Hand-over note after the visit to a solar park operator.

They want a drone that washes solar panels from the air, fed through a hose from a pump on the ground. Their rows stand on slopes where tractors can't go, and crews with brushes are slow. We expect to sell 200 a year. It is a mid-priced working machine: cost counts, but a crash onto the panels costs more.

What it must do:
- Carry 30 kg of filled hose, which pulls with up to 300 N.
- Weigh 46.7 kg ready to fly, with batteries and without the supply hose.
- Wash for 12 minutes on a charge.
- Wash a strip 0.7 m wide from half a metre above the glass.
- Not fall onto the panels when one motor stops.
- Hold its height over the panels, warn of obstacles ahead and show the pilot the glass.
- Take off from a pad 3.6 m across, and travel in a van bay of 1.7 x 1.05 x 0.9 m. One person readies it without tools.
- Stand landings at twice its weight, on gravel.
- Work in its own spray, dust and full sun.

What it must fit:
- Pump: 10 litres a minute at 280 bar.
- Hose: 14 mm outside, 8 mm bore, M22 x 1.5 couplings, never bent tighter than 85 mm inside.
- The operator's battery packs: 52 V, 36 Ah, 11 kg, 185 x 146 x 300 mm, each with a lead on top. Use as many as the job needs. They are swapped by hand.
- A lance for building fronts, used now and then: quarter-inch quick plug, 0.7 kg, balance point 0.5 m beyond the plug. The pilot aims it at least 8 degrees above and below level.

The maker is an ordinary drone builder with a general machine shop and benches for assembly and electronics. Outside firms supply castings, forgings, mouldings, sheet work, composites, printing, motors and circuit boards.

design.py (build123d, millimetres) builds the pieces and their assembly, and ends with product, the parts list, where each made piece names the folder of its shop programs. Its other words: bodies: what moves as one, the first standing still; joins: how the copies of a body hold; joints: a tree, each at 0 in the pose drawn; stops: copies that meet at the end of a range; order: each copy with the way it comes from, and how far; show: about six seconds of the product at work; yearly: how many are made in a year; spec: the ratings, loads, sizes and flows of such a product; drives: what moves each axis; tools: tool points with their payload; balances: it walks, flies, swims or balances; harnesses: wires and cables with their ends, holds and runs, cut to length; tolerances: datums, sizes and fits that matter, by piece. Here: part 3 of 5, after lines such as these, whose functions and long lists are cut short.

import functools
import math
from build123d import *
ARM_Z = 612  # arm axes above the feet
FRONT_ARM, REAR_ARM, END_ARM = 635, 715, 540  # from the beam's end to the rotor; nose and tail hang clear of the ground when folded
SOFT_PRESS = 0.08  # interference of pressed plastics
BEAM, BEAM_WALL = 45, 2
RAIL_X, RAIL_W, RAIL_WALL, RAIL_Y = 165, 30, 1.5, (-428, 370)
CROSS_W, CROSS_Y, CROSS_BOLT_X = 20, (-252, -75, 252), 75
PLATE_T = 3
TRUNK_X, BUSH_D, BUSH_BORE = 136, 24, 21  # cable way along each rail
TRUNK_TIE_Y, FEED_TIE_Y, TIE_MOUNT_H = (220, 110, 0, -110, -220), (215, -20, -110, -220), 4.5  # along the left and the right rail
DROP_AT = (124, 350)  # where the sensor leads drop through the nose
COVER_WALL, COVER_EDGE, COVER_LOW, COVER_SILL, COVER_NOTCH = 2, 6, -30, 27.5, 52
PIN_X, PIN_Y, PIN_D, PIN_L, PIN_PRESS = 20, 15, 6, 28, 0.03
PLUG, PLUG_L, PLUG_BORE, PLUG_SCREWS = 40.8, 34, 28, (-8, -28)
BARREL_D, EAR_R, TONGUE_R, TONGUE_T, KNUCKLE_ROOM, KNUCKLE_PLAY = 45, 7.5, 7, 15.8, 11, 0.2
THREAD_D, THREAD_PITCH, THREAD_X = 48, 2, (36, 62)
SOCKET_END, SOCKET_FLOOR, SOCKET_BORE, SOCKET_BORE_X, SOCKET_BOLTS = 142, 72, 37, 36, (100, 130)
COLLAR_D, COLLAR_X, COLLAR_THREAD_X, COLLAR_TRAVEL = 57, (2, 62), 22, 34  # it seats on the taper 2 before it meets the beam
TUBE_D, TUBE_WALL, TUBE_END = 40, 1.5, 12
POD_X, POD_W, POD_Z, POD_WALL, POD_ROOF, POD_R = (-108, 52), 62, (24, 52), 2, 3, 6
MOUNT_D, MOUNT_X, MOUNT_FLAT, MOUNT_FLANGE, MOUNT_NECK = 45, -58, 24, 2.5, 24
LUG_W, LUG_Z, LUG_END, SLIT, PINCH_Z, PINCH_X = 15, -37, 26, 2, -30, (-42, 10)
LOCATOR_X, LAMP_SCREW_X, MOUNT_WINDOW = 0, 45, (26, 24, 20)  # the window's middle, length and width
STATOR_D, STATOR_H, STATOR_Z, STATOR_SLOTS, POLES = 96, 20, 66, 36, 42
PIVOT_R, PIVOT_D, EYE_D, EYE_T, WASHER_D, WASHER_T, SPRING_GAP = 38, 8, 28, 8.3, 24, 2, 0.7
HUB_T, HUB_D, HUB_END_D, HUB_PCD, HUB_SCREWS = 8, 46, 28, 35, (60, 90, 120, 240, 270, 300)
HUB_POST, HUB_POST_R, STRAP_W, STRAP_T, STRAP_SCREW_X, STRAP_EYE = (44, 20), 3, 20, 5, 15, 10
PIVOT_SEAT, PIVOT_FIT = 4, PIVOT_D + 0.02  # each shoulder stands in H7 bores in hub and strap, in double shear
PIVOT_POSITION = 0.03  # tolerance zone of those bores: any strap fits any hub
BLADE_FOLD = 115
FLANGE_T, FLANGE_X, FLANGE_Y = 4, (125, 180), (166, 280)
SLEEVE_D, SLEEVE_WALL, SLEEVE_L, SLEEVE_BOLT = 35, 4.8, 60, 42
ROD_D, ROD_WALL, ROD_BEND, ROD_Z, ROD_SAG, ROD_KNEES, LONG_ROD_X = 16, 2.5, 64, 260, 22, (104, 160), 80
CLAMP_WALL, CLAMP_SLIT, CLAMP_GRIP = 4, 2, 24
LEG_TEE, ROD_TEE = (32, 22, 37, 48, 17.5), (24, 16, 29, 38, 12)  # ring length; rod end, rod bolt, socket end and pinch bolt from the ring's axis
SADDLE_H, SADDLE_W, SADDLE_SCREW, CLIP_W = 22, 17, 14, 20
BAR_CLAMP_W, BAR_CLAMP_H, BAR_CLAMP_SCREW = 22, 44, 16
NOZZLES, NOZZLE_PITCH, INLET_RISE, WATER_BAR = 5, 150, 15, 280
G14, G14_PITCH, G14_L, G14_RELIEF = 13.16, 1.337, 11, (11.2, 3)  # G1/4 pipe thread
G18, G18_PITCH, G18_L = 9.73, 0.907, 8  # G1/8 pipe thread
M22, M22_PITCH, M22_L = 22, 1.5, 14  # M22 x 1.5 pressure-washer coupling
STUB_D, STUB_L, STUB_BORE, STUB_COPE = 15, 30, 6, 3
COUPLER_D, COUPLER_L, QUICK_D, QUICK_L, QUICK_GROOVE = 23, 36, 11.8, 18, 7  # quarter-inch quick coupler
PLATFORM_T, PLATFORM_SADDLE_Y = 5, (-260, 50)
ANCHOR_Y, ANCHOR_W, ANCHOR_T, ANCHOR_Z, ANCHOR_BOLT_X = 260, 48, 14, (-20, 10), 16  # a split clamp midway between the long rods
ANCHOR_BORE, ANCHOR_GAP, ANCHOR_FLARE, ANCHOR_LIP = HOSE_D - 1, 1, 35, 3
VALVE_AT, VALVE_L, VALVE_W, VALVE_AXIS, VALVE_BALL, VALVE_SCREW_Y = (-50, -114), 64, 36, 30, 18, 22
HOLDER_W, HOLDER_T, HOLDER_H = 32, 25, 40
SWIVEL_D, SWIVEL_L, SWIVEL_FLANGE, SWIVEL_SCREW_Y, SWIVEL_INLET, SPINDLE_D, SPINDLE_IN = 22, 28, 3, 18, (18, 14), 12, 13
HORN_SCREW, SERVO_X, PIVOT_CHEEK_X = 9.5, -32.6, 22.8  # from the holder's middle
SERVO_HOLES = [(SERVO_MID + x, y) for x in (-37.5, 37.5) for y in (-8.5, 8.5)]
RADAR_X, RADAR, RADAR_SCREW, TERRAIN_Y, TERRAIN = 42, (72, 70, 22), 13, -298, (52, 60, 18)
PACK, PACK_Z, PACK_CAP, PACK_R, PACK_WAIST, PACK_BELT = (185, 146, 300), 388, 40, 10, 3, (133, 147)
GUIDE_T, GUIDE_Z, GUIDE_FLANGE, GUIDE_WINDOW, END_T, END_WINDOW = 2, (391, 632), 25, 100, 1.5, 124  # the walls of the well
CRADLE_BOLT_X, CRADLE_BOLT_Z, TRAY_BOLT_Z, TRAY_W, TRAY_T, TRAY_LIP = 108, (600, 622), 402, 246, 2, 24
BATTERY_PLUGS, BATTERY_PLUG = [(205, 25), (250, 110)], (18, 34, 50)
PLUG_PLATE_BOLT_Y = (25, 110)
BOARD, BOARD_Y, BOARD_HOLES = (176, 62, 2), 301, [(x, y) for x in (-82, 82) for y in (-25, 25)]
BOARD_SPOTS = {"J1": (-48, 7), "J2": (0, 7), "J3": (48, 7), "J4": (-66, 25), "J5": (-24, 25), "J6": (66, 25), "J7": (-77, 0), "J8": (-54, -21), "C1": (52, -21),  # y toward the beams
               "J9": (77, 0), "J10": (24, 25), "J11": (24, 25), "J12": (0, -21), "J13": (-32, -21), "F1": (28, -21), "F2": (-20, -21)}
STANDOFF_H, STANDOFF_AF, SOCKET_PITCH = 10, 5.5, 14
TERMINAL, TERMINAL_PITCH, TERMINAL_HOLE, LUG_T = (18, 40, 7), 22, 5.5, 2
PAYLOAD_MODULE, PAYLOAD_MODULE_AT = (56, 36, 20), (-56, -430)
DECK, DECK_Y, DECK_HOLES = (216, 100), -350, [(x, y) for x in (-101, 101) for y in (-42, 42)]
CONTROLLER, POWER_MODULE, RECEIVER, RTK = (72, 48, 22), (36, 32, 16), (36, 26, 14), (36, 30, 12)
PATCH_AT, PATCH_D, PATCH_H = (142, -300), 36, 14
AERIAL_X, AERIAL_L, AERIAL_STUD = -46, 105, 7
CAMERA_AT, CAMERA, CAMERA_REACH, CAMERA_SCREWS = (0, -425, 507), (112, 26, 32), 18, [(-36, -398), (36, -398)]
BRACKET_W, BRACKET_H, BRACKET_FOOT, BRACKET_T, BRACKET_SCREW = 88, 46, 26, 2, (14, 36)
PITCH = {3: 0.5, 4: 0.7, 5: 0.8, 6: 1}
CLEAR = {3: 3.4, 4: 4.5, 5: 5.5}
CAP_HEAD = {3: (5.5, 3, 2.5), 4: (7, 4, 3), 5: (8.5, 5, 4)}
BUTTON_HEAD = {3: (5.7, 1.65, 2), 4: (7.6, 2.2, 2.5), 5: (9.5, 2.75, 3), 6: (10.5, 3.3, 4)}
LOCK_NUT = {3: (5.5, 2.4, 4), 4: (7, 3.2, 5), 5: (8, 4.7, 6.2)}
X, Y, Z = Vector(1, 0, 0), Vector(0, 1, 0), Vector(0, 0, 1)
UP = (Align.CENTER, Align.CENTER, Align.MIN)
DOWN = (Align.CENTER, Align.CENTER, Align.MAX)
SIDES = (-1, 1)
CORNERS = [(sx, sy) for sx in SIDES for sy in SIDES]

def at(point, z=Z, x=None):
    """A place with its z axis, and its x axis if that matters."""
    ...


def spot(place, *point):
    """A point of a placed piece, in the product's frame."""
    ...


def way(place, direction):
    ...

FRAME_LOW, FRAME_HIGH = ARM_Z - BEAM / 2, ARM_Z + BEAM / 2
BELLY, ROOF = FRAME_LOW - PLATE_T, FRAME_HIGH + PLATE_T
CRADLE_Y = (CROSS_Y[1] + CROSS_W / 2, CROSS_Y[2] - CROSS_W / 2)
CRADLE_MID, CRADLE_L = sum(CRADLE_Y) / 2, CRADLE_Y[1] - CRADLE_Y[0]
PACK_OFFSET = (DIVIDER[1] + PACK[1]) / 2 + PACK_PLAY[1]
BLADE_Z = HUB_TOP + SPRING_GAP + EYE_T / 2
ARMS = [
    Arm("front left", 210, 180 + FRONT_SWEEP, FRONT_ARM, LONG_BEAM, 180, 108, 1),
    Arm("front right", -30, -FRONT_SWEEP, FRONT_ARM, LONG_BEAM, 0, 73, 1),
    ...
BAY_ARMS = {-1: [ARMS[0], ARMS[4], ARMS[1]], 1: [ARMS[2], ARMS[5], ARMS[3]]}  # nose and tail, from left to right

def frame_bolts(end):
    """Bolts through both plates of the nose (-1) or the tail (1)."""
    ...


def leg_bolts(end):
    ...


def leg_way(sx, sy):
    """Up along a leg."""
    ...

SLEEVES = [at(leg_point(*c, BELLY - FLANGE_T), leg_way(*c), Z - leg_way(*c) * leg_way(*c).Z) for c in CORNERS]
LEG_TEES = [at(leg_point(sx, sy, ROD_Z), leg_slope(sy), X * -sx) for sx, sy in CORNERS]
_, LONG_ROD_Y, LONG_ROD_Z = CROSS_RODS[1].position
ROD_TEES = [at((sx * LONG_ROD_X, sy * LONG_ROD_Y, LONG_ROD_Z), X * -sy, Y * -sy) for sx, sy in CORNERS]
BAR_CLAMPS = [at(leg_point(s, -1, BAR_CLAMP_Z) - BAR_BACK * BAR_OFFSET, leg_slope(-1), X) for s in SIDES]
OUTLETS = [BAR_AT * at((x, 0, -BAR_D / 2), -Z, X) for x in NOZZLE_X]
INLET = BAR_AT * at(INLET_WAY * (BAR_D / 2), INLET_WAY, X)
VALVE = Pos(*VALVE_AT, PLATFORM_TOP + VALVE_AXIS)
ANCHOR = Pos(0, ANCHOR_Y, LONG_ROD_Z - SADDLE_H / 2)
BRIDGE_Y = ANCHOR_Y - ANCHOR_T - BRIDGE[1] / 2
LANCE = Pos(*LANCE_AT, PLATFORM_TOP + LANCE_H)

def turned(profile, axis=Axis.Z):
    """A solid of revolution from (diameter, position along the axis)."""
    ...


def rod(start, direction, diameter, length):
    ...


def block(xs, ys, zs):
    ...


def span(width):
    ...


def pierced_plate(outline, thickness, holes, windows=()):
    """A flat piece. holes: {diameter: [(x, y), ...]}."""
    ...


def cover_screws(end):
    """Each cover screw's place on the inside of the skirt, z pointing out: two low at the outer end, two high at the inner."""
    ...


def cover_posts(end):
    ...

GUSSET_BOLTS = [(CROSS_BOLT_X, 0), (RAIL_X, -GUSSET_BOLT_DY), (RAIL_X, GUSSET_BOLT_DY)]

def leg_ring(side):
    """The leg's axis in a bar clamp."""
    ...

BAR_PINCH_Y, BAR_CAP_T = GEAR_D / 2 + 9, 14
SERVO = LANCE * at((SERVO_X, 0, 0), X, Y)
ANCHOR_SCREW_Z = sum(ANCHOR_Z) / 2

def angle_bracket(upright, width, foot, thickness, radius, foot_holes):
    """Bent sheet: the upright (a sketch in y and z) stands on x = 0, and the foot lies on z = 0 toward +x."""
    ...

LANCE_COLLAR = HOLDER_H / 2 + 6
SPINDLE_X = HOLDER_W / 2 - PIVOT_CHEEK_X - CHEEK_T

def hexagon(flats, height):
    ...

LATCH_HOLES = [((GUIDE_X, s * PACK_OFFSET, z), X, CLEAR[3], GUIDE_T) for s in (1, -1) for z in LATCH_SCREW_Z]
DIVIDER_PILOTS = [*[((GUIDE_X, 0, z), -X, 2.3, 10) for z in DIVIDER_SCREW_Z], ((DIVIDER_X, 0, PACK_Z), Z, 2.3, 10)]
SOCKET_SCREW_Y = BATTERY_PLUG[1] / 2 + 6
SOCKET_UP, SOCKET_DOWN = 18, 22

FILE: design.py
def make_battery_socket():
    width, depth, _ = BATTERY_PLUG
    with BuildPart() as socket:
        with BuildSketch(Plane.XY.offset(-SOCKET_DOWN)):
            RectangleRounded(width, depth, 5)
        extrude(amount=SOCKET_DOWN + SOCKET_UP)
        with BuildSketch():
            RectangleRounded(width, 2 * SOCKET_SCREW_Y + 10, 4)
            with Locations(*[(0, s * SOCKET_SCREW_Y) for s in SIDES]):
                Circle(1.5, mode=Mode.SUBTRACT)
        extrude(amount=6)
        with BuildSketch(Plane.XY.offset(SOCKET_UP)):
            RectangleRounded(width - 5, depth - 5, 3)
        extrude(amount=-12, mode=Mode.SUBTRACT)
    return socket.part


def make_battery_plug():
    width, depth, height = BATTERY_PLUG
    with BuildPart() as plug:
        with BuildSketch():
            RectangleRounded(width, depth, 5)
        extrude(amount=height)
        chamfer(plug.edges().group_by(Axis.Z)[-1], 2)
        with BuildSketch():
            RectangleRounded(width - 5 + SOFT_PRESS, depth - 5 + SOFT_PRESS, 3 + SOFT_PRESS / 2)
        extrude(amount=-12)
    return plug.part


# Electronics


def board_spot(end, reference):
    x, y = BOARD_SPOTS[reference]
    return (x, end * y)


def power_board():
    posts = [(BOARD_SPOTS[reference][0], y) for reference in ("J7", "J9") for y in span(TERMINAL_PITCH)]
    with BuildSketch() as outline:
        Rectangle(*BOARD[:2])
    return pierced_plate(outline.sketch, BOARD[2], {3.2: BOARD_HOLES, TERMINAL_HOLE: posts})


def make_tail_board():
    return power_board()


def make_nose_board():
    return power_board()


def make_power_terminal():  # two captive M6 screws for ring lugs, with a barrier between them; soldered with the board's other parts
    width, _, height = TERMINAL
    with BuildPart() as terminal:
        Box(*TERMINAL, align=UP)
        Box(width, 2, height + 10, align=UP)
        with Locations(*[(0, y, 0) for y in span(TERMINAL_PITCH)]):
            Cylinder(TERMINAL_HOLE / 2 - 0.1, BOARD[2] + 1.5, align=DOWN)
        with Locations(*[(0, y, height + LUG_T) for y in span(TERMINAL_PITCH)]):
            add(screw(BUTTON_HEAD, 6, 8))
    return terminal.part


def make_deck():
    with BuildSketch() as outline:
        RectangleRounded(*DECK, 7)
    return pierced_plate(outline.sketch, PLATE_T, {CLEAR[3]: DECK_HOLES})


def cased_module(size):
    with BuildPart() as case:
        with BuildSketch():
            RectangleRounded(*size[:2], 2)
        extrude(amount=size[2])
        chamfer(case.edges().group_by(Axis.Z)[-1], 1)
    return case.part


PORT_Z = 10
CONTROLLER_PORTS = {  # JST GH sockets: place, way out, pins
    "power": ((-24, CONTROLLER[1] / 2), Y, 7), "motors": ((0, CONTROLLER[1] / 2), Y, 9), "gnss": ((24, CONTROLLER[1] / 2), Y, 5),
    "payload": ((-CONTROLLER[0] / 2, -17), -X, 3), "can": ((CONTROLLER[0] / 2, -17), X, 4),
    "camera": ((-26, -CONTROLLER[1] / 2), -Y, 4), "radio": ((-4, -CONTROLLER[1] / 2), -Y, 6)}


def make_flight_controller():
    with BuildPart() as case:
        add(cased_module(CONTROLLER))
        for place, out, pins in CONTROLLER_PORTS.values():
            with Locations(at((*place, PORT_Z), out, out.cross(Z))):
                Box(1.25 * pins + 1.6, 4.6, 3.2, align=DOWN, mode=Mode.SUBTRACT)
    return case.part


def make_power_module():
    return cased_module(POWER_MODULE)


def make_payload_module():
    with BuildPart() as module:
        add(cased_module(PAYLOAD_MODULE))
        with Locations(at((-PAYLOAD_MODULE[0] / 2, 0, PORT_Z), -X, Y)):  # JST VH 6
            Box(24.4, 9, 7.2, align=DOWN, mode=Mode.SUBTRACT)
    return module.part


def make_receiver():
    return cased_module(RECEIVER)


def make_rtk_module():
    return cased_module(RTK)


def make_rtk_antenna():
    return turned([(0, 0), (PATCH_D, 0), (PATCH_D, PATCH_H - 4), (PATCH_D - 10, PATCH_H), (0, PATCH_H)])


def make_tail_light():
    with BuildPart() as light:
        add(cased_module((24, 16, 18)))
        add(rod((0, 0, 10), Y, 8, 14))
    return light.part


def make_aerial():
    return turned([(0, AERIAL_STUD), (8, AERIAL_STUD), (8, 0), (12, 0), (12, -5), (9, -8), (7, 2 - AERIAL_L), (4, -AERIAL_L), (0, -AERIAL_L)])


def radar(size, screw_y):
    """A sealed module whose two mounting pads stand on z = 0 and whose face looks up z."""
    with BuildPart() as module:
        with Locations((0, 0, 1)):
            add(cased_module(size))
            with GridLocations(size[0] - 4, size[1] - 2, 2, 2):
                Cylinder(4, size[2] - 6, align=UP)
        for s in SIDES:
            add(rod((s * RADAR_SCREW, screw_y, 0), Z, 12, 1))
            add(rod((s * RADAR_SCREW, screw_y, 0), Z, 4, 9), mode=Mode.SUBTRACT)
    return module.part


RADAR_DROP = 4


def make_obstacle_radar():
    return radar(RADAR, SADDLE_SCREW + RADAR_DROP)


def make_terrain_radar():
    return radar(TERRAIN, 0)


CAMERA_BACK = 10
CAMERA_BRACKET = at((0, CAMERA_AT[1] + CAMERA_BACK, BELLY), -Z, Y)
BRACKET_HOLES = [(y - CAMERA_BRACKET.position.Y, x) for x, y in CAMERA_SCREWS]


def bracket_face():
    with BuildSketch() as face:
        half = [(BRACKET_W / 2, 0), (BRACKET_W / 2, 16), (24, BRACKET_H)]
        Polygon(*half, *[(-y, z) for y, z in reversed(half)], align=None)
        with Locations(*[(s * BRACKET_SCREW[0], BRACKET_SCREW[1]) for s in SIDES]):
            Circle(CLEAR[3] / 2, mode=Mode.SUBTRACT)
    return face.sketch


def make_camera_bracket():
    return angle_bracket(bracket_face(), BRACKET_W, BRACKET_FOOT, BRACKET_T, BRACKET_T, BRACKET_HOLES)


CAMERA_SCREW_Z = BELLY - BRACKET_SCREW[1] - CAMERA_AT[2]
CAMERA_FACE, CAMERA_LAMP_X = -CAMERA_REACH - CAMERA[1], (CAMERA[0] - CAMERA[2]) / 2


def make_camera_yoke():  # holds the tilt servo
    with BuildPart() as yoke:
        add(block(span(44), (-8, CAMERA_BACK), (0, CAMERA_SCREW_Z + 12)))
        add(rod((-22, 0, 0), X, 16, 44))
        add(block(span(24.4), span(40), (-10, 16)), mode=Mode.SUBTRACT)
        add(rod((-20, 0, 0), X, 6.05, 40), mode=Mode.SUBTRACT)
        add([rod((s * BRACKET_SCREW[0], CAMERA_BACK, CAMERA_SCREW_Z), -Y, 3, 8) for s in SIDES], mode=Mode.SUBTRACT)
    return yoke.part


def make_camera_head():
    with BuildPart() as head:
        with BuildSketch(Plane.XZ.offset(CAMERA_REACH)):
            SlotOverall(CAMERA[0], CAMERA[2])
        extrude(amount=CAMERA[1])
        add([block(span(24), (-CAMERA_REACH, 0), span(16)), rod((-12, 0, 0), X, 16, 24), rod((-19.9, 0, 0), X, 6, 39.8)])
        add(rod((0, CAMERA_FACE, 0), -Y, 17, 6))
        add(rod((0, CAMERA_FACE - 4.5, 0), -Y, 12, 2), mode=Mode.SUBTRACT)
    return head.part


def make_camera_bezel():
    with BuildPart() as bezel:
        with BuildSketch(Plane.XZ.offset(-CAMERA_FACE)):
            SlotOverall(CAMERA[0], CAMERA[2])
            SlotOverall(CAMERA[0] - 6, CAMERA[2] - 6, mode=Mode.SUBTRACT)
        extrude(amount=3)
    return bezel.part


def make_camera_lamp():
    return turned([(0, 0), (20, 0), (20, 2), (14, 4), (0, 4)])


# Standard parts


def screw(head, d, length):
    diameter, height, key = head[d]
    crown = [(diameter, 0.9 * height), (0.9 * diameter, height)] if head is CAP_HEAD else [(diameter, 0.15 * height), (0.9 * diameter, 0.45 * height), (0.7 * diameter, 0.78 * height), (0.45 * diameter, height)]
    with BuildPart() as part:
        add(turned([(0, -length), (0.77 * d, -length), (d, 0.12 * d - length), (d, 0), (diameter, 0), *crown, (0, height)]))
        with BuildSketch(Plane.XY.offset(height)):
            RegularPolygon(key / 2, 6, major_radius=False)
        extrude(amount=-0.55 * height, mode=Mode.SUBTRACT)
    return part.part


def lock_nut(d):
    flats, hexagon, height = LOCK_NUT[d]
    with BuildPart() as nut:
        with BuildSketch():
            RegularPolygon(flats / 2, 6, major_radius=False)
        extrude(amount=hexagon)
        Cylinder(0.46 * flats, height, align=UP)
        Hole(d / 2)
    return nut.part


def make_aerial_nut():
    with BuildPart() as nut:
        add(turned([(8, 0), (12.8, 0), (15.2, 0.8), (15.2, 3.2), (12.8, 4), (8, 4)]))
        with BuildSketch():
            RegularPolygon(13 / 2, 6, major_radius=False)
        extrude(amount=4, mode=Mode.INTERSECT)
    return nut.part


def washer(bore, diameter, thickness):
    return turned([(bore, 0), (diameter, 0), (diameter, thickness), (bore, thickness)])


def shoulder_screw(d, length, thread, thread_l, head, head_h, key):
    with BuildPart() as part:
        add(turned([(0, -thread_l), (thread - 1, -thread_l), (thread, 0.5 - thread_l), (thread, 0), (d, 0), (d, length), (head, length), (head, length + head_h - 0.5), (head - 1, length + head_h), (0, length + head_h)]))
        with BuildSketch(Plane.XY.offset(length + head_h)):
            RegularPolygon(key / 2, 6, major_radius=False)
        extrude(amount=-0.55 * head_h, mode=Mode.SUBTRACT)
    return part.part


def make_latch_bolt():
    with BuildPart() as part:
        add(turned([(0, -12), (2.3, -12), (3, -11.6), (3, -1.86), (6.72, 0), (0, 0)]))
        with Locations((0, 0, -1.1)):
            add(hexagon(2, 1.1), mode=Mode.SUBTRACT)
    return part.part


def make_wing_screw():
    with BuildPart() as part:
        add(turned([(0, -25), (4, -25), (5, -24.5), (5, 0), (11, 0), (9, 6.5), (0, 6.5)]))
        with BuildSketch(Plane.XZ):
            for s in SIDES:
                SlotCenterPoint((s * 7, 7), (s * 9, 9), 8)
        extrude(amount=1.4, both=True)
    return part.part


def make_tapping_screw():
    with BuildPart() as part:
        add(turned([(0, -9.5), (0.6, -9.5), (2.9, -7.18), (2.9, 0), (5.5, 0), (5.5, 1.39), (3.6, 2.41), (0, 2.41)]))
        add([block(span(a), span(b), (0.9, 3)) for a, b in ((3, 0.6), (0.6, 3))], mode=Mode.SUBTRACT)
    return part.part


def make_standoff():
    with BuildPart() as standoff:
        Cylinder(0.59 * STANDOFF_AF, STANDOFF_H, align=UP)
        chamfer(standoff.edges().filter_by(GeomType.CIRCLE), 0.08 * STANDOFF_AF)
        with BuildSketch():
            RegularPolygon(STANDOFF_AF / 2, 6, major_radius=False, rotation=30)
        extrude(amount=STANDOFF_H, mode=Mode.INTERSECT)
        Hole(1.5)
    return standoff.part


def grommet(hole, bore, flange, panel):
    return turned([(bore, -2), (flange, -2), (flange, 0), (hole, 0), (hole, panel), (flange, panel), (flange, panel + 2), (bore, panel + 2)])


def make_tie_mount():
    with BuildPart() as mount:
        Box(12, 12, 1.2, align=UP)
        Box(9, 5, TIE_MOUNT_H, align=UP)
        add(block(span(5), span(12), (1.2, 3)), mode=Mode.SUBTRACT)
    return mount.part


# Places of the copies

POSTS = cover_posts(-1) + cover_posts(1)
COVER_SCREWS = [Pos(0, 0, ARM_Z) * place * Pos(0, 0, COVER_WALL) for end in SIDES for place in cover_screws(end)]
FRAME_BOLTS = [*frame_bolts(-1), *frame_bolts(1), *[(s * x, CROSS_Y[1] + y) for s in SIDES for x, y in GUSSET_BOLTS]]
LEG_BOLTS = leg_bolts(-1) + leg_bolts(1)
RAIL_BOLTS = [(RAIL_X, y, FRAME_HIGH) for y in PLUG_PLATE_BOLT_Y]
BEAM_SPACERS = [p for arm in ARMS for p in arm.bolts]
RAIL_SPACERS = [p[:2] for p in (*FRAME_BOLTS, *LEG_BOLTS, *RAIL_BOLTS) if p not in BEAM_SPACERS]
FLANGES = [Pos(0, 0, BELLY - FLANGE_T / 2) * at((0, 0, 0), Z * sx * sy, X * sx) * Pos(0, 0, -FLANGE_T / 2) for sx, sy in CORNERS]
BUSHES = [at((s * TRUNK_X, y + inward * CROSS_W / 2, ARM_Z), Y * -inward) for y, inward in zip(CROSS_Y, (1, 1, -1)) for s in SIDES]
CRADLE_BOLTS = [at((sx * CRADLE_BOLT_X, CRADLE_Y[sy > 0] - sy * (END_T + GUIDE_T), z), Y * -sy) for sx, sy in CORNERS for z in CRADLE_BOLT_Z]
TRAY_BOLTS = [at((sx * CRADLE_BOLT_X, CRADLE_Y[sy > 0] - sy * (END_T + GUIDE_T), TRAY_BOLT_Z), Y * -sy) for sx, sy in CORNERS]
GUIDES = [Pos(0, CRADLE_MID, 0) * Rot(0, 0, a) for a in (180, 0)]
SLIDE_SCREWS = [place * at(Vector(mouth) - direction * (TRAY_T if direction == Z else GUIDE_T), -direction) for place in GUIDES for mouth, direction, *_ in DIVIDER_PILOTS]
LATCH_BOLTS = [GUIDES[0] * at(mouth, -X) for mouth, *_ in LATCH_HOLES]
PACKS = [Pos(0, CRADLE_MID + s * PACK_OFFSET, PACK_Z) for s in SIDES]
BATTERY_SOCKETS = [Pos(*p, FRAME_LOW) for p in BATTERY_PLUGS]
BOARDS = [Pos(0, end * BOARD_Y, FRAME_LOW + STANDOFF_H) for end in SIDES]
STANDOFFS = [*[Pos(x, end * BOARD_Y + y, FRAME_LOW) for end in SIDES for x, y in BOARD_HOLES], *[Pos(x, DECK_Y + y, ROOF) for x, y in DECK_HOLES]]
TERMINALS = [board * Pos(*BOARD_SPOTS[reference], BOARD[2]) for board in BOARDS for reference in ("J7", "J9")]  # trunk and pack, in the nose and in the tail
BAY_WALLS = [Pos(0, 0, ARM_Z) * Rot(0, a, 0) for a in (180, 0)]
GROMMETS, BELLY_GROMMETS = ([Pos(s * DROP_AT[0], -DROP_AT[1], z) for s in SIDES] for z in (FRAME_HIGH, BELLY))
TIE_MOUNTS = [*[arm.root * Pos(-arm.beam - 16, 0, -BEAM / 2) for arm in ARMS],
              *[at((s * (RAIL_X - RAIL_W / 2), y, ARM_Z), X * -s, Y) for s, places in zip(SIDES, (TRUNK_TIE_Y, FEED_TIE_Y)) for y in places]]
FORK_SCREWS = [arm.root * at(X * x + out * BEAM / 2, out) for arm in ARMS for out in (Y, -Y, Z, -Z) for x in PLUG_SCREWS]
TUBE_BOLTS = [arm.hinge * at((x, -BARREL_D / 2, 0), -Y, Z) for arm in ARMS for x in SOCKET_BOLTS]
PINCH_SCREWS = [arm.pod * at((x, LUG_W / 2, PINCH_Z), Y) for arm in ARMS for x in PINCH_X]
MOUNT_SCREWS = [arm.pod * at((x, s * MOUNT_FLAT, 0), Y * s) for arm in ARMS for x in (LOCATOR_X, LAMP_SCREW_X) for s in SIDES]
LAMPS = [arm.pod * at((POD_X[1], 0, 0), X, Y) for arm in ARMS]
PIVOTS = [pivot for arm in ARMS for pivot in arm.pivots]
SLEEVE_BOLTS = [place * at((0, SLEEVE_D / 2, -SLEEVE_BOLT), Y) for place in SLEEVES]
TEE_BOLTS = [*[place * at((x, -sx * sy * CLAMP_GRIP / 2, 0), Y * -sx * sy) for place, (sx, sy) in zip(LEG_TEES, CORNERS) for x in LEG_TEE[2::2]],
             *[place * at((x, CLAMP_GRIP / 2, 0), Y) for place in ROD_TEES for x in ROD_TEE[2::2]]]
SADDLES = [*[at((s * LONG_ROD_X, y, LONG_ROD_Z), Z, X * s) for s in SIDES for y in PLATFORM_SADDLE_Y],
           *[at((s * LONG_ROD_X, BRIDGE_Y, LONG_ROD_Z), Z, X * s) for s in SIDES],
           *[at((LONG_ROD_X, TERRAIN_Y - s * RADAR_SCREW, LONG_ROD_Z), Z, X) for s in SIDES]]
RADAR_CLIPS = [at((RADAR_X + s * RADAR_SCREW, -LONG_ROD_Y, LONG_ROD_Z), Y, Z) for s in SIDES]
BRIDGE_BOLTS = [place * Pos(SADDLE_SCREW, 0, SADDLE_H / 2) for place in SADDLES[4:6]]
ANCHOR_BOLTS = [ANCHOR * Pos(s * ANCHOR_BOLT_X, BRIDGE_Y - ANCHOR_Y, ANCHOR_Z[1]) for s in SIDES]
ANCHOR_INSERTS = [ANCHOR * at((s * ANCHOR_BOLT_X, -ANCHOR_GAP / 2, ANCHOR_SCREW_Z), Y, Z) for s in SIDES]
OBSTACLE_RADAR = at((RADAR_X, -LONG_ROD_Y - SADDLE_H / 2, LONG_ROD_Z - RADAR_DROP), -Y, X)
TERRAIN_RADAR = at((LONG_ROD_X + SADDLE_SCREW, TERRAIN_Y, LONG_ROD_Z - SADDLE_H / 2), -Z, Y)
RADAR_SCREWS = [place * Pos(SADDLE_SCREW, 0, SADDLE_H / 2) for place in RADAR_CLIPS + SADDLES[6:]]
BAR_PINCH_SCREWS = [place * leg_ring(s) * at((s * 7, BAR_PINCH_Y, 0), X * s) for place, s in zip(BAR_CLAMPS, SIDES)]
BAR_INSERTS = [place * at((0, CLAMP_SLIT / 2, s * BAR_CLAMP_SCREW), -Y) for place in BAR_CLAMPS for s in SIDES]
SERVO_BOLTS = [SERVO * Pos(*p, 0) * Rot(180, 0, 0) for p in SERVO_HOLES]
AERIALS = [arm.root * Pos(AERIAL_X, 0, -BEAM / 2) for arm in ARMS[:2]]
NOZZLE_PLACES = [place * Pos(0, 0, STUB_L + COUPLER_L) for place in OUTLETS]


def behind(places, grip):
    """The nuts' places for bolts that pass through grip."""
    return [place * Pos(0, 0, -grip) * Rot(180, 0, 0) for place in places]


def placed(piece, places):
    return [place * piece for place in places]


# Bill of materials

BLACK, CARBON, YELLOW, NYLON, STEEL = "#17181b anodised", "#232428 plastic", "#f7e400 plastic", "#1b1b1d plastic", "stainless steel"
AL6061, AL7075, AL5052, LAMINATE, INOX = "aluminium 6061-T6", "aluminium 7075-T6", "aluminium 5052-H32", "phenolic laminate", "stainless steel 304"
MADE = [
    (LAMINATE, CARBON, ["Nose lower plate", "Tail lower plate", "Nose upper plate", "Tail upper plate", "Gusset", "Deck", "Plug plate", "Platform"]),
    (AL6061, BLACK, ["Side rail", "Cross member", "Long beam", "Short beam", "Cover post", "Motor mount", "Pod housing", "Motor base", "Bell",
                     "Gear loop", "Cross rod", "Long rod", "Leg sleeve", "Leg flange", "Saddle", "Anchor bridge", "Lance holder"]),
    (AL6061, "aluminium", ["Beam spacer", "Rail spacer", "Cradle spacer", "Bearing spacer"]),
    (AL7075, BLACK, ["Side fork", "End fork", "Arm socket", "Collar", "Hub", "Hub strap"]),
    (AL5052, BLACK, ["Cradle tray", "Cradle guide", "Cradle end", "Servo cheek", "Pivot cheek", "Camera bracket"]),
    ("ABS", YELLOW, ["Nose cover", "Tail cover"]),
    ("PA6-GF30", "#62687c plastic", ["Blade CCW", "Blade CW"]),
    ("PC", "#9dfcc8 plastic", ["Lamp lens"]),
    ("PA12", NYLON, ["Leg tee", "Rod tee", "Bar clamp left", "Bar clamp right", "Bar cap", "Hose anchor", "Anchor cap", "Radar clip", "Nose wall", "Tail wall"]),
    ("acetal (POM)", NYLON, ["Cable bush", "Pack latch", "Pack slide"]),
    ("acetal (POM)", "#10c878 plastic", ["Nozzle guard"]),
    ("rubber EPDM", "black rubber", ["Foot sleeve"]),
    ("foam", "black rubber", ["Nose gasket", "Tail gasket"]),
    (INOX, STEEL, ["Spray bar", "Bar plug", "Bar stub"]),
    ("stainless steel 420", STEEL, ["Motor shaft"]),
    ("brass C360", "brass", ["Nozzle"]),
    ("FR4", "green plastic", ["Nose board", "Tail board", "Lamp board"]),
]


def thread(male, d, start, direction, length, pitch=None):
    return {"male": male, "d": d, "pitch": pitch or PITCH[d], "from": Vector(start), "to": Vector(start) + direction * length}


def tapped(holes):
    return [thread(False, d, mouth, direction, depth) for mouth, direction, d, depth in holes]


def bought(name, material, finish, grams, threads=()):
    return {"bought": name, "material": material, "finish": finish, "grams": grams, **({"threads": list(threads)} if threads else {})}


def carbon_tube(arm_length):
    """The tube's supplier cuts and drills it. It weighs 0.28 g a mm."""
    length = arm_length + TUBE_END - SOCKET_FLOOR
    return bought(f"roll-wrapped carbon fibre tube {TUBE_D} x {TUBE_D - 2 * TUBE_WALL:g} x {length}, T700, 0/90/45 lay-up, 600 MPa", "CFRP", CARBON, round(0.28 * length))


FORK_TAPS = [(X * x + out * PLUG / 2, -out, 5, (PLUG - PLUG_BORE) / 2) for x in PLUG_SCREWS for out in (Y, -Y, Z, -Z)]
PLANNED_THREADS = {
    "Arm socket": [thread(True, THREAD_D, X * THREAD_X[0], X, THREAD_X[1] - THREAD_X[0], THREAD_PITCH)],
    "Collar": [thread(False, THREAD_D, X * COLLAR_THREAD_X, X, COLLAR_X[1] - COLLAR_THREAD_X, THREAD_PITCH)],
}
STANDARD = {  # every screw without a lock nut, but those in plastics, is set in medium thread locker
    "ISO4762 M5x65": ["Leg bolt"], "ISO7380 M5x60": ["Frame bolt"], "ISO7380 M5x55": ["Rail bolt", "Tube bolt"], "ISO7380 M5x45": ["Sleeve bolt"], "ISO7380 M5x10": ["Shaft screw"],
    "ISO7380 M4x12": ["Post screw", "Motor screw", "Valve screw", "Bracket bolt", "Tray bolt", "Strap screw"], "ISO7380 M4x10": ["Cover screw"], "ISO7380 M5x8": ["Fork screw"],
    "ISO7380 M4x16": ["Cheek bolt"], "ISO7380 M4x14": ["Servo bolt"], "ISO7380 M4x8": ["Swivel screw"], "ISO4762 M5x30": ["Anchor bolt"], "ISO4762 M4x40": ["Bridge bolt"], "ISO4035 M8x0.75": ["Aerial nut"],
    "ISO7380 M4x6": ["Mount screw"], "ISO4762 M4x35": ["Platform bolt"], "ISO4762 M4x30": ["Tee bolt", "Cradle bolt", "Radar screw"], "ISO4762 M4x20": ["Clamp screw"],
    "ISO4762 M4x16": ["Pinch screw", "Hub screw"], "ISO4762 M3x35": ["Horn screw"], "ISO4762 M3x8": ["Pod screw", "Socket screw", "Standoff screw", "Camera screw"], "ISO4762 M3x6": ["Board screw"],
    "ISO7040 M5": ["Frame nut", "Rail nut", "Tube nut", "Leg nut", "Sleeve nut", "Anchor nut"], "ISO10642 M3x12": ["Latch bolt"], "ISO10511 M3": ["Latch nut"],
    "ISO10511 M4": ["Tee nut", "Platform nut", "Clamp nut", "Cheek nut", "Cradle nut", "Tray nut", "Bracket nut", "Servo nut", "Bridge nut"],
    "TAPPING 2.9x9.5": ["Slide screw"], "BEARING 6001": ["Bearing outer ring", "Bearing inner ring"],
}
MOTOR = "frameless brushless outrunner motor 9620, 100 KV, 52 V, 5.5 N m, 12 N m peak"
HOSE = "wire-braided pressure hose DN8, EN 857 2SC, 400 bar"
BALL_VALVE = "ball valve DN8 with gear motor actuator, 400 bar, M22x1.5, 12 V 18 W, 6 N m"
LANCE_SERVO = "waterproof servo large 165 g, 66 x 30, steel gears, 12 V, 270 deg, 15 N m, with disc horn"
ROTARY_UNION = "flanged high-pressure rotary union, 90 deg, ball bearings, G1/8 spindle, G1/4 inlet, 400 bar"
TILT_CAMERA = "1080p camera with tilt servo and LED lamps, 12 V 8 W"
BOUGHT = {
    "Collar ring": {"bought": "ORING 46x2"},
    "Clamp insert": {"bought": "INSERT M4x6"},
    "Anchor insert": {"bought": "INSERT M5x8"},
    "Wing screw": bought("wing screw M5 x 25, DIN 316, stainless", STEEL, STEEL, 9, [thread(True, 5, (0, 0, 0), -Z, 25)]),
    "Front tube": carbon_tube(FRONT_ARM),
    "Rear tube": carbon_tube(REAR_ARM),

    "End tube": carbon_tube(END_ARM),
    "Hinge pin": bought("hardened dowel pin 6 m6 x 28, martensitic stainless, ISO 8734", "hardened stainless steel, 50 HRC", STEEL, 6.2),
    "Stator": bought(MOTOR, "copper", "copper", 520),
    "Magnet ring": bought(MOTOR, "steel", "black paint", 200),
    "Speed controller": bought("potted brushless speed controller 14S, 80 A, 150 A peak", "epoxy", NYLON, 130),
    "Shaft washer": bought("thick washer DIN 7349 M5, 5.3 x 15 x 2, 200 HV, zinc steel", "steel", "zinc steel", 2.4),
    "Blade washer": bought("plastic washer M8, 8.4 x 24 x 2, wide, nylon", "PA6", "white plastic", 0.9),
    "Blade spring": {**bought("wave spring washer for bearing 6000, 25.6 x 21.4 x 0.3, free height 2.3, 40 N", "spring steel", "bright steel", 0.365), "flexible": True},
    "Bearing spring": {**bought("wave spring washer for bearing 6001, 27.6 x 23 x 0.3, 40 N", "spring steel", "bright steel", 0.43), "flexible": True},
    "Blade bolt": bought("shoulder screw 8 x 20, M6, ISO 7379, stainless", STEEL, STEEL, 15, [thread(True, 6, (0, 0, 0), -Z, 11)]),
    "Lance nipple": bought("hexagon double nipple G1/4, 400 bar, stainless", STEEL, STEEL, 29,
                           [thread(True, G14, Z * z, Z * s, G14_L, G14_PITCH) for z, s in zip((0, LANCE_COLLAR - HOLDER_H / 2), SIDES)]),
    "Swivel body": bought(ROTARY_UNION, STEEL, STEEL, 85, [thread(True, G14, (SWIVEL_INLET[0], 0, SWIVEL_INLET[1]), Z, G14_L, G14_PITCH)]),
    "Swivel spindle": bought(ROTARY_UNION, STEEL, STEEL, 20, [thread(True, G18, X * SPINDLE_X, -X, G18_L, G18_PITCH)]),
    "Swivel cap": bought("push-in dust plug for 1/4 inch quick coupler", "HDPE", NYLON, 2.8),
    "Quick coupler": bought("ball-lock quick coupler 1/4 inch with O-ring, G1/4 female, 350 bar", "brass", "brass", 55, [thread(False, G14, (0, 0, 0), Z, G14_L + 1, G14_PITCH)]),
    "Valve body": bought(BALL_VALVE, STEEL, NYLON, 520, [*[thread(True, M22, Y * s * VALVE_L / 2, Y * s, M22_L, M22_PITCH) for s in SIDES],
                                                         *tapped([((0, s * VALVE_SCREW_Y, -VALVE_AXIS), Z, 4, 12) for s in SIDES])]),
    "Valve ball": bought(BALL_VALVE, STEEL, STEEL, 25),
    "Valve hose end": bought("crimped hose end DN8, M22x1.5 swivel nut with O-ring, 400 bar", "brass", "brass", 100, [thread(False, M22, (0, 0, 0), Z, M22_L, M22_PITCH)]),
    "Bar hose end": bought("crimped hose end DN8, 1/4 inch quick plug, 400 bar", STEEL, STEEL, 65),
    "Link hose": bought(HOSE, "rubber EPDM", "black rubber", 200),
    "Supply hose": bought(HOSE, "rubber EPDM", "black rubber", 170),
    "Servo case": bought(LANCE_SERVO, "PA6-GF30", NYLON, 159),
    "Servo horn": bought(LANCE_SERVO, "aluminium", "#1478e0 paint", 6, tapped([((s * HORN_SCREW, 0, -SERVO_X - HOLDER_W / 2), -Z, 3, 3) for s in SIDES])),
    "Battery": bought("lithium battery pack 14S 51.8 V 36 Ah with protection board, fuse and thermistor", "ABS", "#e4e8f0 plastic", 11000),
    "Battery socket": bought("anti-spark panel socket, 2 poles, 180 A, 300 A peak, 500 V", "PA6", NYLON, 30, tapped([((0, s * SOCKET_SCREW_Y, 0), Z, 3, 6) for s in SIDES])),
    "Battery plug": bought("anti-spark plug, 2 poles, 180 A, 300 A peak, 500 V", "PA6", NYLON, 30),
    "Power terminal": bought("high-current board terminal, 2 poles, M6, 22 mm pitch, 200 A", "brass", "brass", 35),
    "Standoff": bought("hexagon standoff M3 x 10, female-female, 5.5 across flats, brass", "brass", "brass", 1.76, tapped([((0, 0, 0), Z, 3, STANDOFF_H / 2), (Z * STANDOFF_H, -Z, 3, STANDOFF_H / 2)])),
    "Grommet": bought("rubber grommet for a 25 mm hole, 25 x 19, 3 mm panel", "rubber EPDM", "black rubber", 3),
    "Belly grommet": bought("rubber grommet for a 20 mm hole, 20 x 14, 3 mm panel", "rubber EPDM", "black rubber", 2.3),
    "Phase grommet": bought("rubber grommet for a 16 mm hole, 16 x 12, 3 mm panel", "rubber EPDM", "black rubber", 1.5),
    "Tie mount": bought("self-adhesive cable tie mount 12 x 12", "PA6", NYLON, 0.4),
    "Flight controller": bought("flight controller with IMU, 12 V 3 W", "aluminium", "#50545c paint", 90),
    "Power module": bought("fused power module 52 V to 12 V 5 A, with voltage sensing", "aluminium", "#50545c paint", 40),
    "Payload module": bought("servo power module 52 V to 12 V 12 A, current-limited, two servo channels", "aluminium", "#50545c paint", 60),
    "Receiver": bought("control and video receiver 2.4 GHz, 12 V 2 W", "ABS", NYLON, 20),
    "RTK module": bought("dual-antenna RTK satellite receiver, 5 V 1 W", "aluminium", "#50545c paint", 25),
    "RTK antenna": bought("RTK patch antenna 36 mm", "ABS", "white plastic", 22),
    "Aerial": bought("whip aerial 2.4 GHz, M8x0.75 stud", "ABS", NYLON, 10, [thread(True, 8, (0, 0, 0), Z, AERIAL_STUD, 0.75)]),
    "Tail light": bought("LED status lamp, 5 V 1 W", "PC", "white plastic", 10),
    "Obstacle radar": bought("obstacle radar 2 to 16 m, CAN, 12 V 2 W", "ABS", "#33363c plastic", 110, tapped([((s * RADAR_SCREW, SADDLE_SCREW + RADAR_DROP, 0), Z, 4, 9) for s in SIDES])),
    "Terrain radar": bought("terrain radar, CAN, 12 V 2 W", "ABS", NYLON, 70, tapped([((s * RADAR_SCREW, 0, 0), Z, 4, 9) for s in SIDES])),
    "Camera yoke": bought(TILT_CAMERA, "ABS", NYLON, 40, tapped([((s * BRACKET_SCREW[0], CAMERA_BACK, CAMERA_SCREW_Z), -Y, 3, 8) for s in SIDES])),
    "Camera head": bought(TILT_CAMERA, "ABS", NYLON, 55),
    "Camera bezel": bought(TILT_CAMERA, "aluminium", "#d8480f paint", 5),
    "Camera lamp": bought(TILT_CAMERA, "PC", "white plastic", 2),
}
PIECES = {
    **{name: {"folder": name.lower().replace(" ", "_"), "material": material, "finish": finish, **({"threads": PLANNED_THREADS[name]} if name in PLANNED_THREADS else {})}
       for material, finish, names in MADE for name in names},
    **{name: {"bought": size, "finish": STEEL, "material": STEEL} for size, names in STANDARD.items() for name in names},
    **BOUGHT,
}


def pivot_tolerances(z):
    """The blade bolts' two bores at this height, measured from the underside and from each other."""
    bores = [(s * PIVOT_R, 0, z) for s in SIDES]
    return {"general": "ISO 2768-mK", "datums": [(PIVOT_R - PIVOT_D, 0, 0), *bores], "features": [{"at": p, "size": "H7", "position": PIVOT_POSITION} for p in bores]}


TOLERANCES = {"Hub": pivot_tolerances(HUB_T + PIVOT_SEAT / 2), "Hub strap": pivot_tolerances(STRAP_T / 2)}

# Bodies, joins and joints


def copies(name, count, first=0):
    return [f"{name}-{first + k + 1}" for k in range(count)]


def of_arm(i, **counts):
    """The copies on arm i; an underscore in a name stands for a space."""
    return [copy for name, count in counts.items() for copy in copies(name.replace("_", " "), count, i * count)]


FORK_COPIES = copies("Side fork", 4) + copies("End fork", 2)
TUBE_COPIES = copies("Front tube", 2) + copies("Rear tube", 2) + copies("End tube", 2)
BEAM_COPIES = copies("Long beam", 2) + copies("Short beam", 4)
BLADE_COPIES = [copies("Blade CCW" if arm.hand > 0 else "Blade CW", 2, 2 * sum(a.hand == arm.hand for a in ARMS[:i])) for i, arm in enumerate(ARMS)]
RAIL_TIE_MOUNTS = [copies("Tie mount", len(TRUNK_TIE_Y), len(ARMS)), copies("Tie mount", len(FEED_TIE_Y), len(ARMS) + len(TRUNK_TIE_Y))]
UNLOCKED = COLLAR_TRAVEL / THREAD_PITCH * 360

BODIES = {"frame": [], "camera": ["Camera head-1", "Camera bezel-1", *copies("Camera lamp", 2)], "valve ball": ["Valve ball-1"],
          "lance holder": ["Lance holder-1", "Lance nipple-1", "Quick coupler-6", "Servo horn-1", "Swivel spindle-1", *copies("Horn screw", 2)]}
JOINTS = [
    {"name": "camera tilt", "type": "hinge", "on": "frame", "moves": "camera", "at": CAMERA_AT, "axis": -X, "range": [-90, 25]},
    {"name": "valve", "type": "hinge", "on": "frame", "moves": "valve ball", "at": VALVE.position, "axis": Z, "range": [0, 90]},
    {"name": "lance tilt", "type": "hinge", "on": "frame", "moves": "lance holder", "at": LANCE.position, "axis": X, "range": [0, 180]},  # with a lance plugged in, the controller keeps to 80 to 105
]
DRIVES = [
    {"joint": "camera tilt", "by": ["Camera yoke-1", "Camera head-1"], "rated": 0.06, "peak": 0.18, "speed": 120},
    {"joint": "valve", "by": ["Valve body-1", "Valve ball-1"], "rated": 4, "peak": 6, "speed": 90},
    {"joint": "lance tilt", "by": ["Servo case-1", "Servo horn-1"], "rated": 5, "peak": 15, "speed": 120},
]
STOPS = []
JOINS = [
    *[[f"Cable bush-{k + 1}", f"Cross member-{k // 2 + 1}", "snap"] for k in range(6)],
    *[join for k in range(4) for join in (
        [f"Leg sleeve-{k + 1}", f"Leg flange-{k + 1}", "weld"],  # TIG, on a bevelled end
        [f"Foot sleeve-{k + 1}", f"Gear loop-{k // 2 + 1}", "press"],
        [f"Leg tee-{k + 1}", f"Gear loop-{k // 2 + 1}", "clamp"],
        [f"Rod tee-{k + 1}", f"Cross rod-{k % 2 + 1}", "clamp"])],
    *[[f"Saddle-{k + 1}", on, "clamp"] for k, on in enumerate(["Long rod-1"] * 2 + ["Long rod-2"] * 2 + ["Long rod-1"] + ["Long rod-2"] * 3)],
    *[[clip, "Cross rod-1", "clamp"] for clip in copies("Radar clip", 2)],
    ["Bar clamp left-1", "Gear loop-1", "clamp"], ["Bar clamp right-1", "Gear loop-2", "clamp"],
    *[[half, "Spray bar-1", "clamp"] for half in ("Bar clamp left-1", "Bar clamp right-1", *copies("Bar cap", 2))],
    *[[copy, "Spray bar-1", "weld"] for copy in copies("Bar plug", 2) + copies("Bar stub", 6)],  # TIG
    *[join for n in range(1, NOZZLES + 1) for join in ([f"Nozzle-{n}", f"Quick coupler-{n}", "snap"], [f"Nozzle guard-{n}", f"Nozzle-{n}", "press"])],  # the snap is a ball lock
    ["Bar hose end-1", "Quick coupler-7", "snap"], ["Swivel cap-1", "Quick coupler-8", "snap"],
    ["Link hose-1", "Valve hose end-1", "crimp"], ["Link hose-1", "Bar hose end-1", "crimp"], ["Supply hose-1", "Valve hose end-2", "crimp"],
    *[[insert, host, "press"] for host, inserts in (("Bar clamp left-1", copies("Clamp insert", 2)), ("Bar clamp right-1", copies("Clamp insert", 2, 2)), ("Hose anchor-1", copies("Anchor insert", 2)))
      for insert in inserts],  # knurled, and set with heat
    *[[half, "Supply hose-1", "clamp"] for half in ("Hose anchor-1", "Anchor cap-1")],
    *[[f"Battery-{n}", f"Pack latch-{n}", "snap"] for n in (1, 2)],
    *[[f"Battery plug-{n}", f"Battery socket-{n}", "press"] for n in (1, 2)],  # its contact springs hold it, and a hand pulls it
    *[[module, "Deck-1", "glue"] for module in ("Flight controller-1", "Power module-1", "Receiver-1", "RTK module-1")],  # adhesive pads
    *[[unit, "Nose upper plate-1", "glue"] for unit in (*copies("RTK antenna", 2), "Payload module-1")],
    *[join for k, bay in enumerate(("Nose", "Tail")) for join in (
        [f"{bay} gasket-1", f"{bay} upper plate-1", "glue"],
        *[[wall, f"{bay} lower plate-1", "glue"] for wall in copies(f"{bay} wall", 2)],  # with the silicone that also seals each bay's seams, cable bushes and belly grommets
        *[[terminal, f"{bay} board-1", "solder"] for terminal in copies("Power terminal", 2, 2 * k)])],
    ["Tail light-1", "Tail lower plate-1", "glue"],
    *[[mount, base, "glue"] for mount, base in zip(RAIL_TIE_MOUNTS[0] + RAIL_TIE_MOUNTS[1], ["Side rail-1"] * len(TRUNK_TIE_Y) + ["Side rail-2"] * len(FEED_TIE_Y))],
]
for i, arm in enumerate(ARMS):
    n, name = i + 1, arm.name
    BODIES[f"{name} arm"] = [TUBE_COPIES[i], *of_arm(i, Arm_socket=1, Tube_bolt=2, Tube_nut=2, Motor_mount=1, Pinch_screw=2, Mount_screw=4, Pod_housing=1, Pod_screw=4, Speed_controller=1,
                                                     Lamp_lens=1, Lamp_board=1, Motor_base=1, Motor_screw=4, Phase_grommet=1, Stator=1, Bearing_outer_ring=2, Bearing_spring=1)]
    BODIES[f"{name} collar"] = [f"Collar-{n}"]
    BODIES[f"{name} rotor"] = of_arm(i, Bell=1, Magnet_ring=1, Motor_shaft=1, Bearing_inner_ring=2, Bearing_spacer=1, Shaft_washer=1, Shaft_screw=1,
                                     Hub=1, Hub_screw=6, Hub_strap=1, Strap_screw=2, Blade_washer=2, Blade_spring=2, Blade_bolt=2)
    stowed = {f"{name} lock": UNLOCKED, f"{name} spin": arm.stow, f"{name} blade 1": 90, f"{name} blade 2": -90}
    JOINTS += [
        {"name": f"{name} fold", "type": "hinge", "on": "frame", "moves": f"{name} arm", "at": spot(arm.hinge, PIN_X, PIN_Y, 0), "axis": way(arm.hinge, Z), "range": [0, arm.fold],
         "after": stowed, "holds_by": [f"Collar-{n}", FORK_COPIES[i]]},  # locked only when open: folded, it is held by the transport case
        {"name": f"{name} lock", "type": "screw", "on": f"{name} arm", "moves": f"{name} collar", "at": arm.hinge.position, "axis": way(arm.hinge, X), "pitch": THREAD_PITCH, "range": [0, UNLOCKED]},
        {"name": f"{name} spin", "type": "hinge", "on": f"{name} arm", "moves": f"{name} rotor", "at": spot(arm.pod, 0, 0, STATOR_Z), "axis": Z},
    ]
    STOPS += [*[{"joint": f"{name} fold", "at": angle, "between": [f"Arm socket-{n}", FORK_COPIES[i]]} for angle in (0, arm.fold)],
              {"joint": f"{name} lock", "at": 0, "between": [f"Collar-{n}", FORK_COPIES[i]]},
              {"joint": f"{name} lock", "at": UNLOCKED, "between": [f"Collar-{n}", f"Tube nut-{2 * i + 1}"]}]
    for k, blade_copy in enumerate(BLADE_COPIES[i]):
        joint = f"{name} blade {k + 1}"
        BODIES[joint] = [blade_copy]
        JOINTS.append({"name": joint, "type": "hinge", "on": f"{name} rotor", "moves": joint, "at": spot(arm.pivots[k], 0, 0, BLADE_Z), "axis": Z,
                       "range": [-BLADE_FOLD, BLADE_FOLD], "holds_by": [f"Blade spring-{2 * i + k + 1}", blade_copy]})
        STOPS += [{"joint": joint, "at": s * BLADE_FOLD, "between": [blade_copy, f"Hub-{n}"]} for s in SIDES]
    DRIVES.append({"joint": f"{name} spin", "by": [f"Stator-{n}", f"Magnet ring-{n}"], "rated": 5.5, "peak": 12, "speed": 21600})
    JOINS += [
        [f"Hinge pin-{n}", FORK_COPIES[i], "press"], [f"Motor mount-{n}", TUBE_COPIES[i], "clamp"], [f"Stator-{n}", f"Motor base-{n}", "glue"],
        [f"Magnet ring-{n}", f"Bell-{n}", "glue"], [f"Motor shaft-{n}", f"Bell-{n}", "press"], [f"Speed controller-{n}", f"Pod housing-{n}", "glue"],
        [f"Lamp board-{n}", f"Lamp lens-{n}", "glue"], [f"Tie mount-{n}", "Nose lower plate-1" if arm in BAY_ARMS[-1] else "Tail lower plate-1", "glue"],
        [f"Bearing outer ring-{2 * n - 1}", f"Motor base-{n}", "press"], [TUBE_COPIES[i], f"Arm socket-{n}", "glue"],
    ]

# Order of assembly


def put(names, direction=None, travel=60, **more):
    return {"put": [names] if isinstance(names, str) else list(names), **({"from": direction, "travel": travel} if direction else {}), **more}


def driven(name, places, which=None, travel=70, sign=1):
    """Steps for screws that each come in along their own axis; sign -1 gives the nuts from the far side."""
    steps = {}
    for k in which or range(len(places)):
        steps.setdefault(tuple(round(v, 5) + 0 for v in way(places[k], Z * sign)), []).append(f"{name}-{k + 1}")
    return [put(names, direction, travel) for direction, names in steps.items()]


def bolted(name, places, which=None, travel=45):
    return [*driven(f"{name} bolt", places, which, travel), *driven(f"{name} nut", places, which, 14, -1)]


def group(name, *steps):
    return {"group": name, "steps": list(steps)}


def hinge_steps(i):
    arm, n, out = ARMS[i], i + 1, way(ARMS[i].root, X)
    return [
        group(f"hinge {n}", put(FORK_COPIES[i]), put(f"Collar ring-{n}", out), put(f"Arm socket-{n}", out), put(f"Hinge pin-{n}", way(arm.hinge, Z)), put(f"Collar-{n}", out, 150)),
        put(f"@hinge {n}", out), *driven("Fork screw", FORK_SCREWS, range(8 * i, 8 * i + 8), 14),
        put(TUBE_COPIES[i], out, 80), *bolted("Tube", TUBE_BOLTS, (2 * i, 2 * i + 1), 65),  # the bolts set the tube while its epoxy cures, and back up the bond
        put(f"Motor mount-{n}", out, 130), *driven("Mount screw", MOUNT_SCREWS, (4 * i, 4 * i + 1), 20), *driven("Pinch screw", PINCH_SCREWS, (2 * i, 2 * i + 1), 40)]


def drive_steps(i):
    n, out = i + 1, way(ARMS[i].root, X)
    lower, upper = zip(of_arm(i, Bearing_outer_ring=2), of_arm(i, Bearing_inner_ring=2))
    return [
        group(f"bell {n}", put(f"Bell-{n}"), put(f"Motor shaft-{n}", Z), put(f"Magnet ring-{n}", -Z)),  # then balanced to G6.3
        group(f"pod {n}", put(f"Pod housing-{n}"), put(f"Phase grommet-{n}", Z)),
        group(f"drive {n}", put(f"Motor base-{n}"), put(lower, -Z, 30), put(f"Bearing spacer-{n}", Z), put(f"Bearing spring-{n}", Z), put(upper, Z, 30),
              put(f"Stator-{n}", Z), put(f"@bell {n}", Z), put(f"Shaft washer-{n}", -Z), put(f"Shaft screw-{n}", -Z),
              put(f"@pod {n}", -Z), put(of_arm(i, Motor_screw=4), -Z), put(f"Speed controller-{n}", -Z)),
        put(f"@drive {n}", Z), put(of_arm(i, Pod_screw=4), -Z),
        group(f"lamp {n}", put(f"Lamp lens-{n}"), put(f"Lamp board-{n}", -out)),
        put(f"@lamp {n}", out), *driven("Mount screw", MOUNT_SCREWS, (4 * i + 2, 4 * i + 3), 20)]


def loop_steps(side):
    k, legs = side > 0, [(CORNERS.index((side, sy)) + 1, leg_way(side, sy)) for sy in SIDES]
    return [
        group(f"bar clamp {k + 1}", put("Bar clamp right-1" if k else "Bar clamp left-1"), *driven("Clamp insert", BAR_INSERTS, (2 * k, 2 * k + 1), 20)),
        group(f"loop {k + 1}", put(f"Gear loop-{k + 1}"), *[put(f"Foot sleeve-{n}", along=f"Gear loop-{k + 1}") for n, _ in legs], put(f"@bar clamp {k + 1}", legs[0][1], 560),
              *[step for n, up in legs for step in (put(f"Leg tee-{n}", up, 400), put(f"@leg top {n}", up, 70))], *bolted("Sleeve", SLEEVE_BOLTS, (2 * k, 2 * k + 1), 50))]


def plate_steps(name, plate, posts, standoffs, *more):
    return group(name, put(plate), put(copies("Cover post", 2, posts), Z), put(copies("Post screw", 2, posts), -Z),
                 *([put(copies("Standoff", 4, standoffs), Z), put(copies("Standoff screw", 4, standoffs), -Z)] if standoffs is not None else []), *more)


def board_steps(end, board):
    return [group(board.lower(), put(f"{board}-1"), put(copies("Power terminal", 2, 2 * (end > 0)), Z)), put(f"@{board.lower()}", Z),
            put(copies("Board screw", 4, 4 * (end > 0)), Z), put([f"Tie mount-{ARMS.index(arm) + 1}" for arm in BAY_ARMS[end]], Z)]


def guide_steps(k, *more):
    return group(f"guide {k + 1}", put(f"Cradle guide-{k + 1}"), put(f"Pack slide-{k + 1}", way(GUIDES[k], -X)), *driven("Slide screw", SLIDE_SCREWS, range(4 * k, 4 * k + 3), 20), *more)


ORDER = [
    *[group(f"leg top {n}", put(f"Leg flange-{n}"), put(f"Leg sleeve-{n}", -Z)) for n in range(1, 5)],
    group("spray bar", put("Spray bar-1"), put("Bar plug-1", -X), put("Bar plug-2", X), *driven("Bar stub", [*OUTLETS, INLET])),
    plate_steps("nose floor", "Nose lower plate-1", 0, 0, put(copies("Belly grommet", 2), Z), *board_steps(-1, "Nose board"),
                put("Camera bracket-1", -Z), put(copies("Bracket bolt", 2), Z), put(copies("Bracket nut", 2), -Z)),
    plate_steps("tail floor", "Tail lower plate-1", 4, 4, *board_steps(1, "Tail board"), put("Tail light-1", Z)),
    plate_steps("nose roof", "Nose upper plate-1", 2, 8, put(copies("Grommet", 2), Z)),
    plate_steps("tail roof", "Tail upper plate-1", 6, None),
    group("bulkhead", put("Cross member-1"), put(copies("Cable bush", 2), Y)),
    guide_steps(0, put(copies("Pack latch", 2), -X), *bolted("Latch", LATCH_BOLTS)), guide_steps(1),
    group("cradle", put("Cradle tray-1"), put("@guide 1", Z), put("@guide 2", Z), put(copies("Cradle end", 2), Z, 280), *bolted("Tray", TRAY_BOLTS), *driven("Slide screw", SLIDE_SCREWS, (3, 7), 20),
          put("Cross member-2", -Y), put("Cross member-3", Y), *driven("Cradle spacer", CRADLE_BOLTS, travel=25, sign=-1), *bolted("Cradle", CRADLE_BOLTS),
          put(copies("Cable bush", 2, 2), Y), put(copies("Cable bush", 2, 4), -Y)),
    put("@nose floor"), put(copies("Side rail", 2), Z), put("@bulkhead", Z), put("@cradle", Z, 260),
    put(RAIL_TIE_MOUNTS[0], X, 15), put(RAIL_TIE_MOUNTS[1], -X, 15), put("@tail floor", Y, 220), put(BEAM_COPIES, Z), put(copies("Nose wall", 2) + copies("Tail wall", 2), Z),
    put(copies("Beam spacer", len(BEAM_SPACERS)), Z), put(copies("Rail spacer", len(RAIL_SPACERS)), Z),
    put("Plug plate-1", -Z), put(copies("Rail bolt", len(RAIL_BOLTS)), Z, 70), put(copies("Rail nut", len(RAIL_BOLTS)), -Z, 20), put(copies("Battery socket", 2), Z), put(copies("Socket screw", 4), -Z),
    put("@nose roof", Z), put("@tail roof", path=[Y * 12, Z * 60]), put(copies("Gusset", 2), Z), put(copies("Gusset", 2, 2), -Z),
    put(copies("Frame bolt", len(FRAME_BOLTS)), Z, 70), put(copies("Frame nut", len(FRAME_BOLTS)), -Z, 20),
    group("rear rod", put("Cross rod-2"), put("Rod tee-2", along="Cross rod-2"), put("Rod tee-4", along="Cross rod-2")),
    group("lance holder", put("Lance holder-1"), put("Lance nipple-1", Z), put("Quick coupler-6", Z)),
    group("platform", put("Platform-1"), put("Servo cheek-1", Z), put(copies("Cheek bolt", 2), Z), put(copies("Cheek nut", 2), -Z), put(["Servo case-1"], -X), put("Servo horn-1", X),
          *bolted("Servo", SERVO_BOLTS), put("@lance holder", X), put(copies("Horn screw", 2), X), put("Pivot cheek-1", Z, 150), put(copies("Cheek bolt", 2, 2), Z),
          put(copies("Cheek nut", 2, 2), -Z), put(["Swivel body-1", "Swivel spindle-1"], X), put(copies("Swivel screw", 2), X), put("Quick coupler-8", Z), put("Swivel cap-1", Z),
          put(["Valve body-1", "Valve ball-1"], Z, 150), put(copies("Valve screw", 2), -Z)),
    group("anchor", put("Hose anchor-1"), put(copies("Anchor insert", 2), Y), put("Anchor bridge-1", -Y), *bolted("Anchor", ANCHOR_BOLTS)),
    *loop_steps(-1), *loop_steps(1),
    group("gear", put("Cross rod-1"), *[put(copy, along="Cross rod-1") for copy in ("Radar clip-1", "Radar clip-2", "Rod tee-1", "Rod tee-3")], put(copies("Long rod", 2), Y),
          *[put(f"Saddle-{n}", Y, 700) for n in (8, 7, 3, 4, 1, 2, 5, 6)], put("@rear rod", Y), *bolted("Tee", TEE_BOLTS, range(8, 16)),
          put("Obstacle radar-1", -Y), put("Terrain radar-1", -Z), *driven("Radar screw", RADAR_SCREWS),
          put("@loop 1", -X), put("@loop 2", X), *bolted("Tee", TEE_BOLTS, range(8)),
          put("@platform", Z), put(copies("Platform bolt", 4), Z), put(copies("Platform nut", 4), -Z), put("@anchor", -Z), *bolted("Bridge", BRIDGE_BOLTS)),
    put("@gear", -Z, 250), put(copies("Leg bolt", 8), Z, 75), *[put(f"Leg nut-{k + 1}", path=[Z * -18, X * math.copysign(200, x)]) for k, (x, _) in enumerate(LEG_BOLTS)],
    put(copies("Aerial", 2), -Z), *[put(f"Aerial nut-{k + 1}", path=[Z * 10, way(place, X * 70)]) for k, place in enumerate(AERIALS)],
    *[step for i in range(6) for step in hinge_steps(i)],
    *[step for i in range(6) for step in drive_steps(i)],
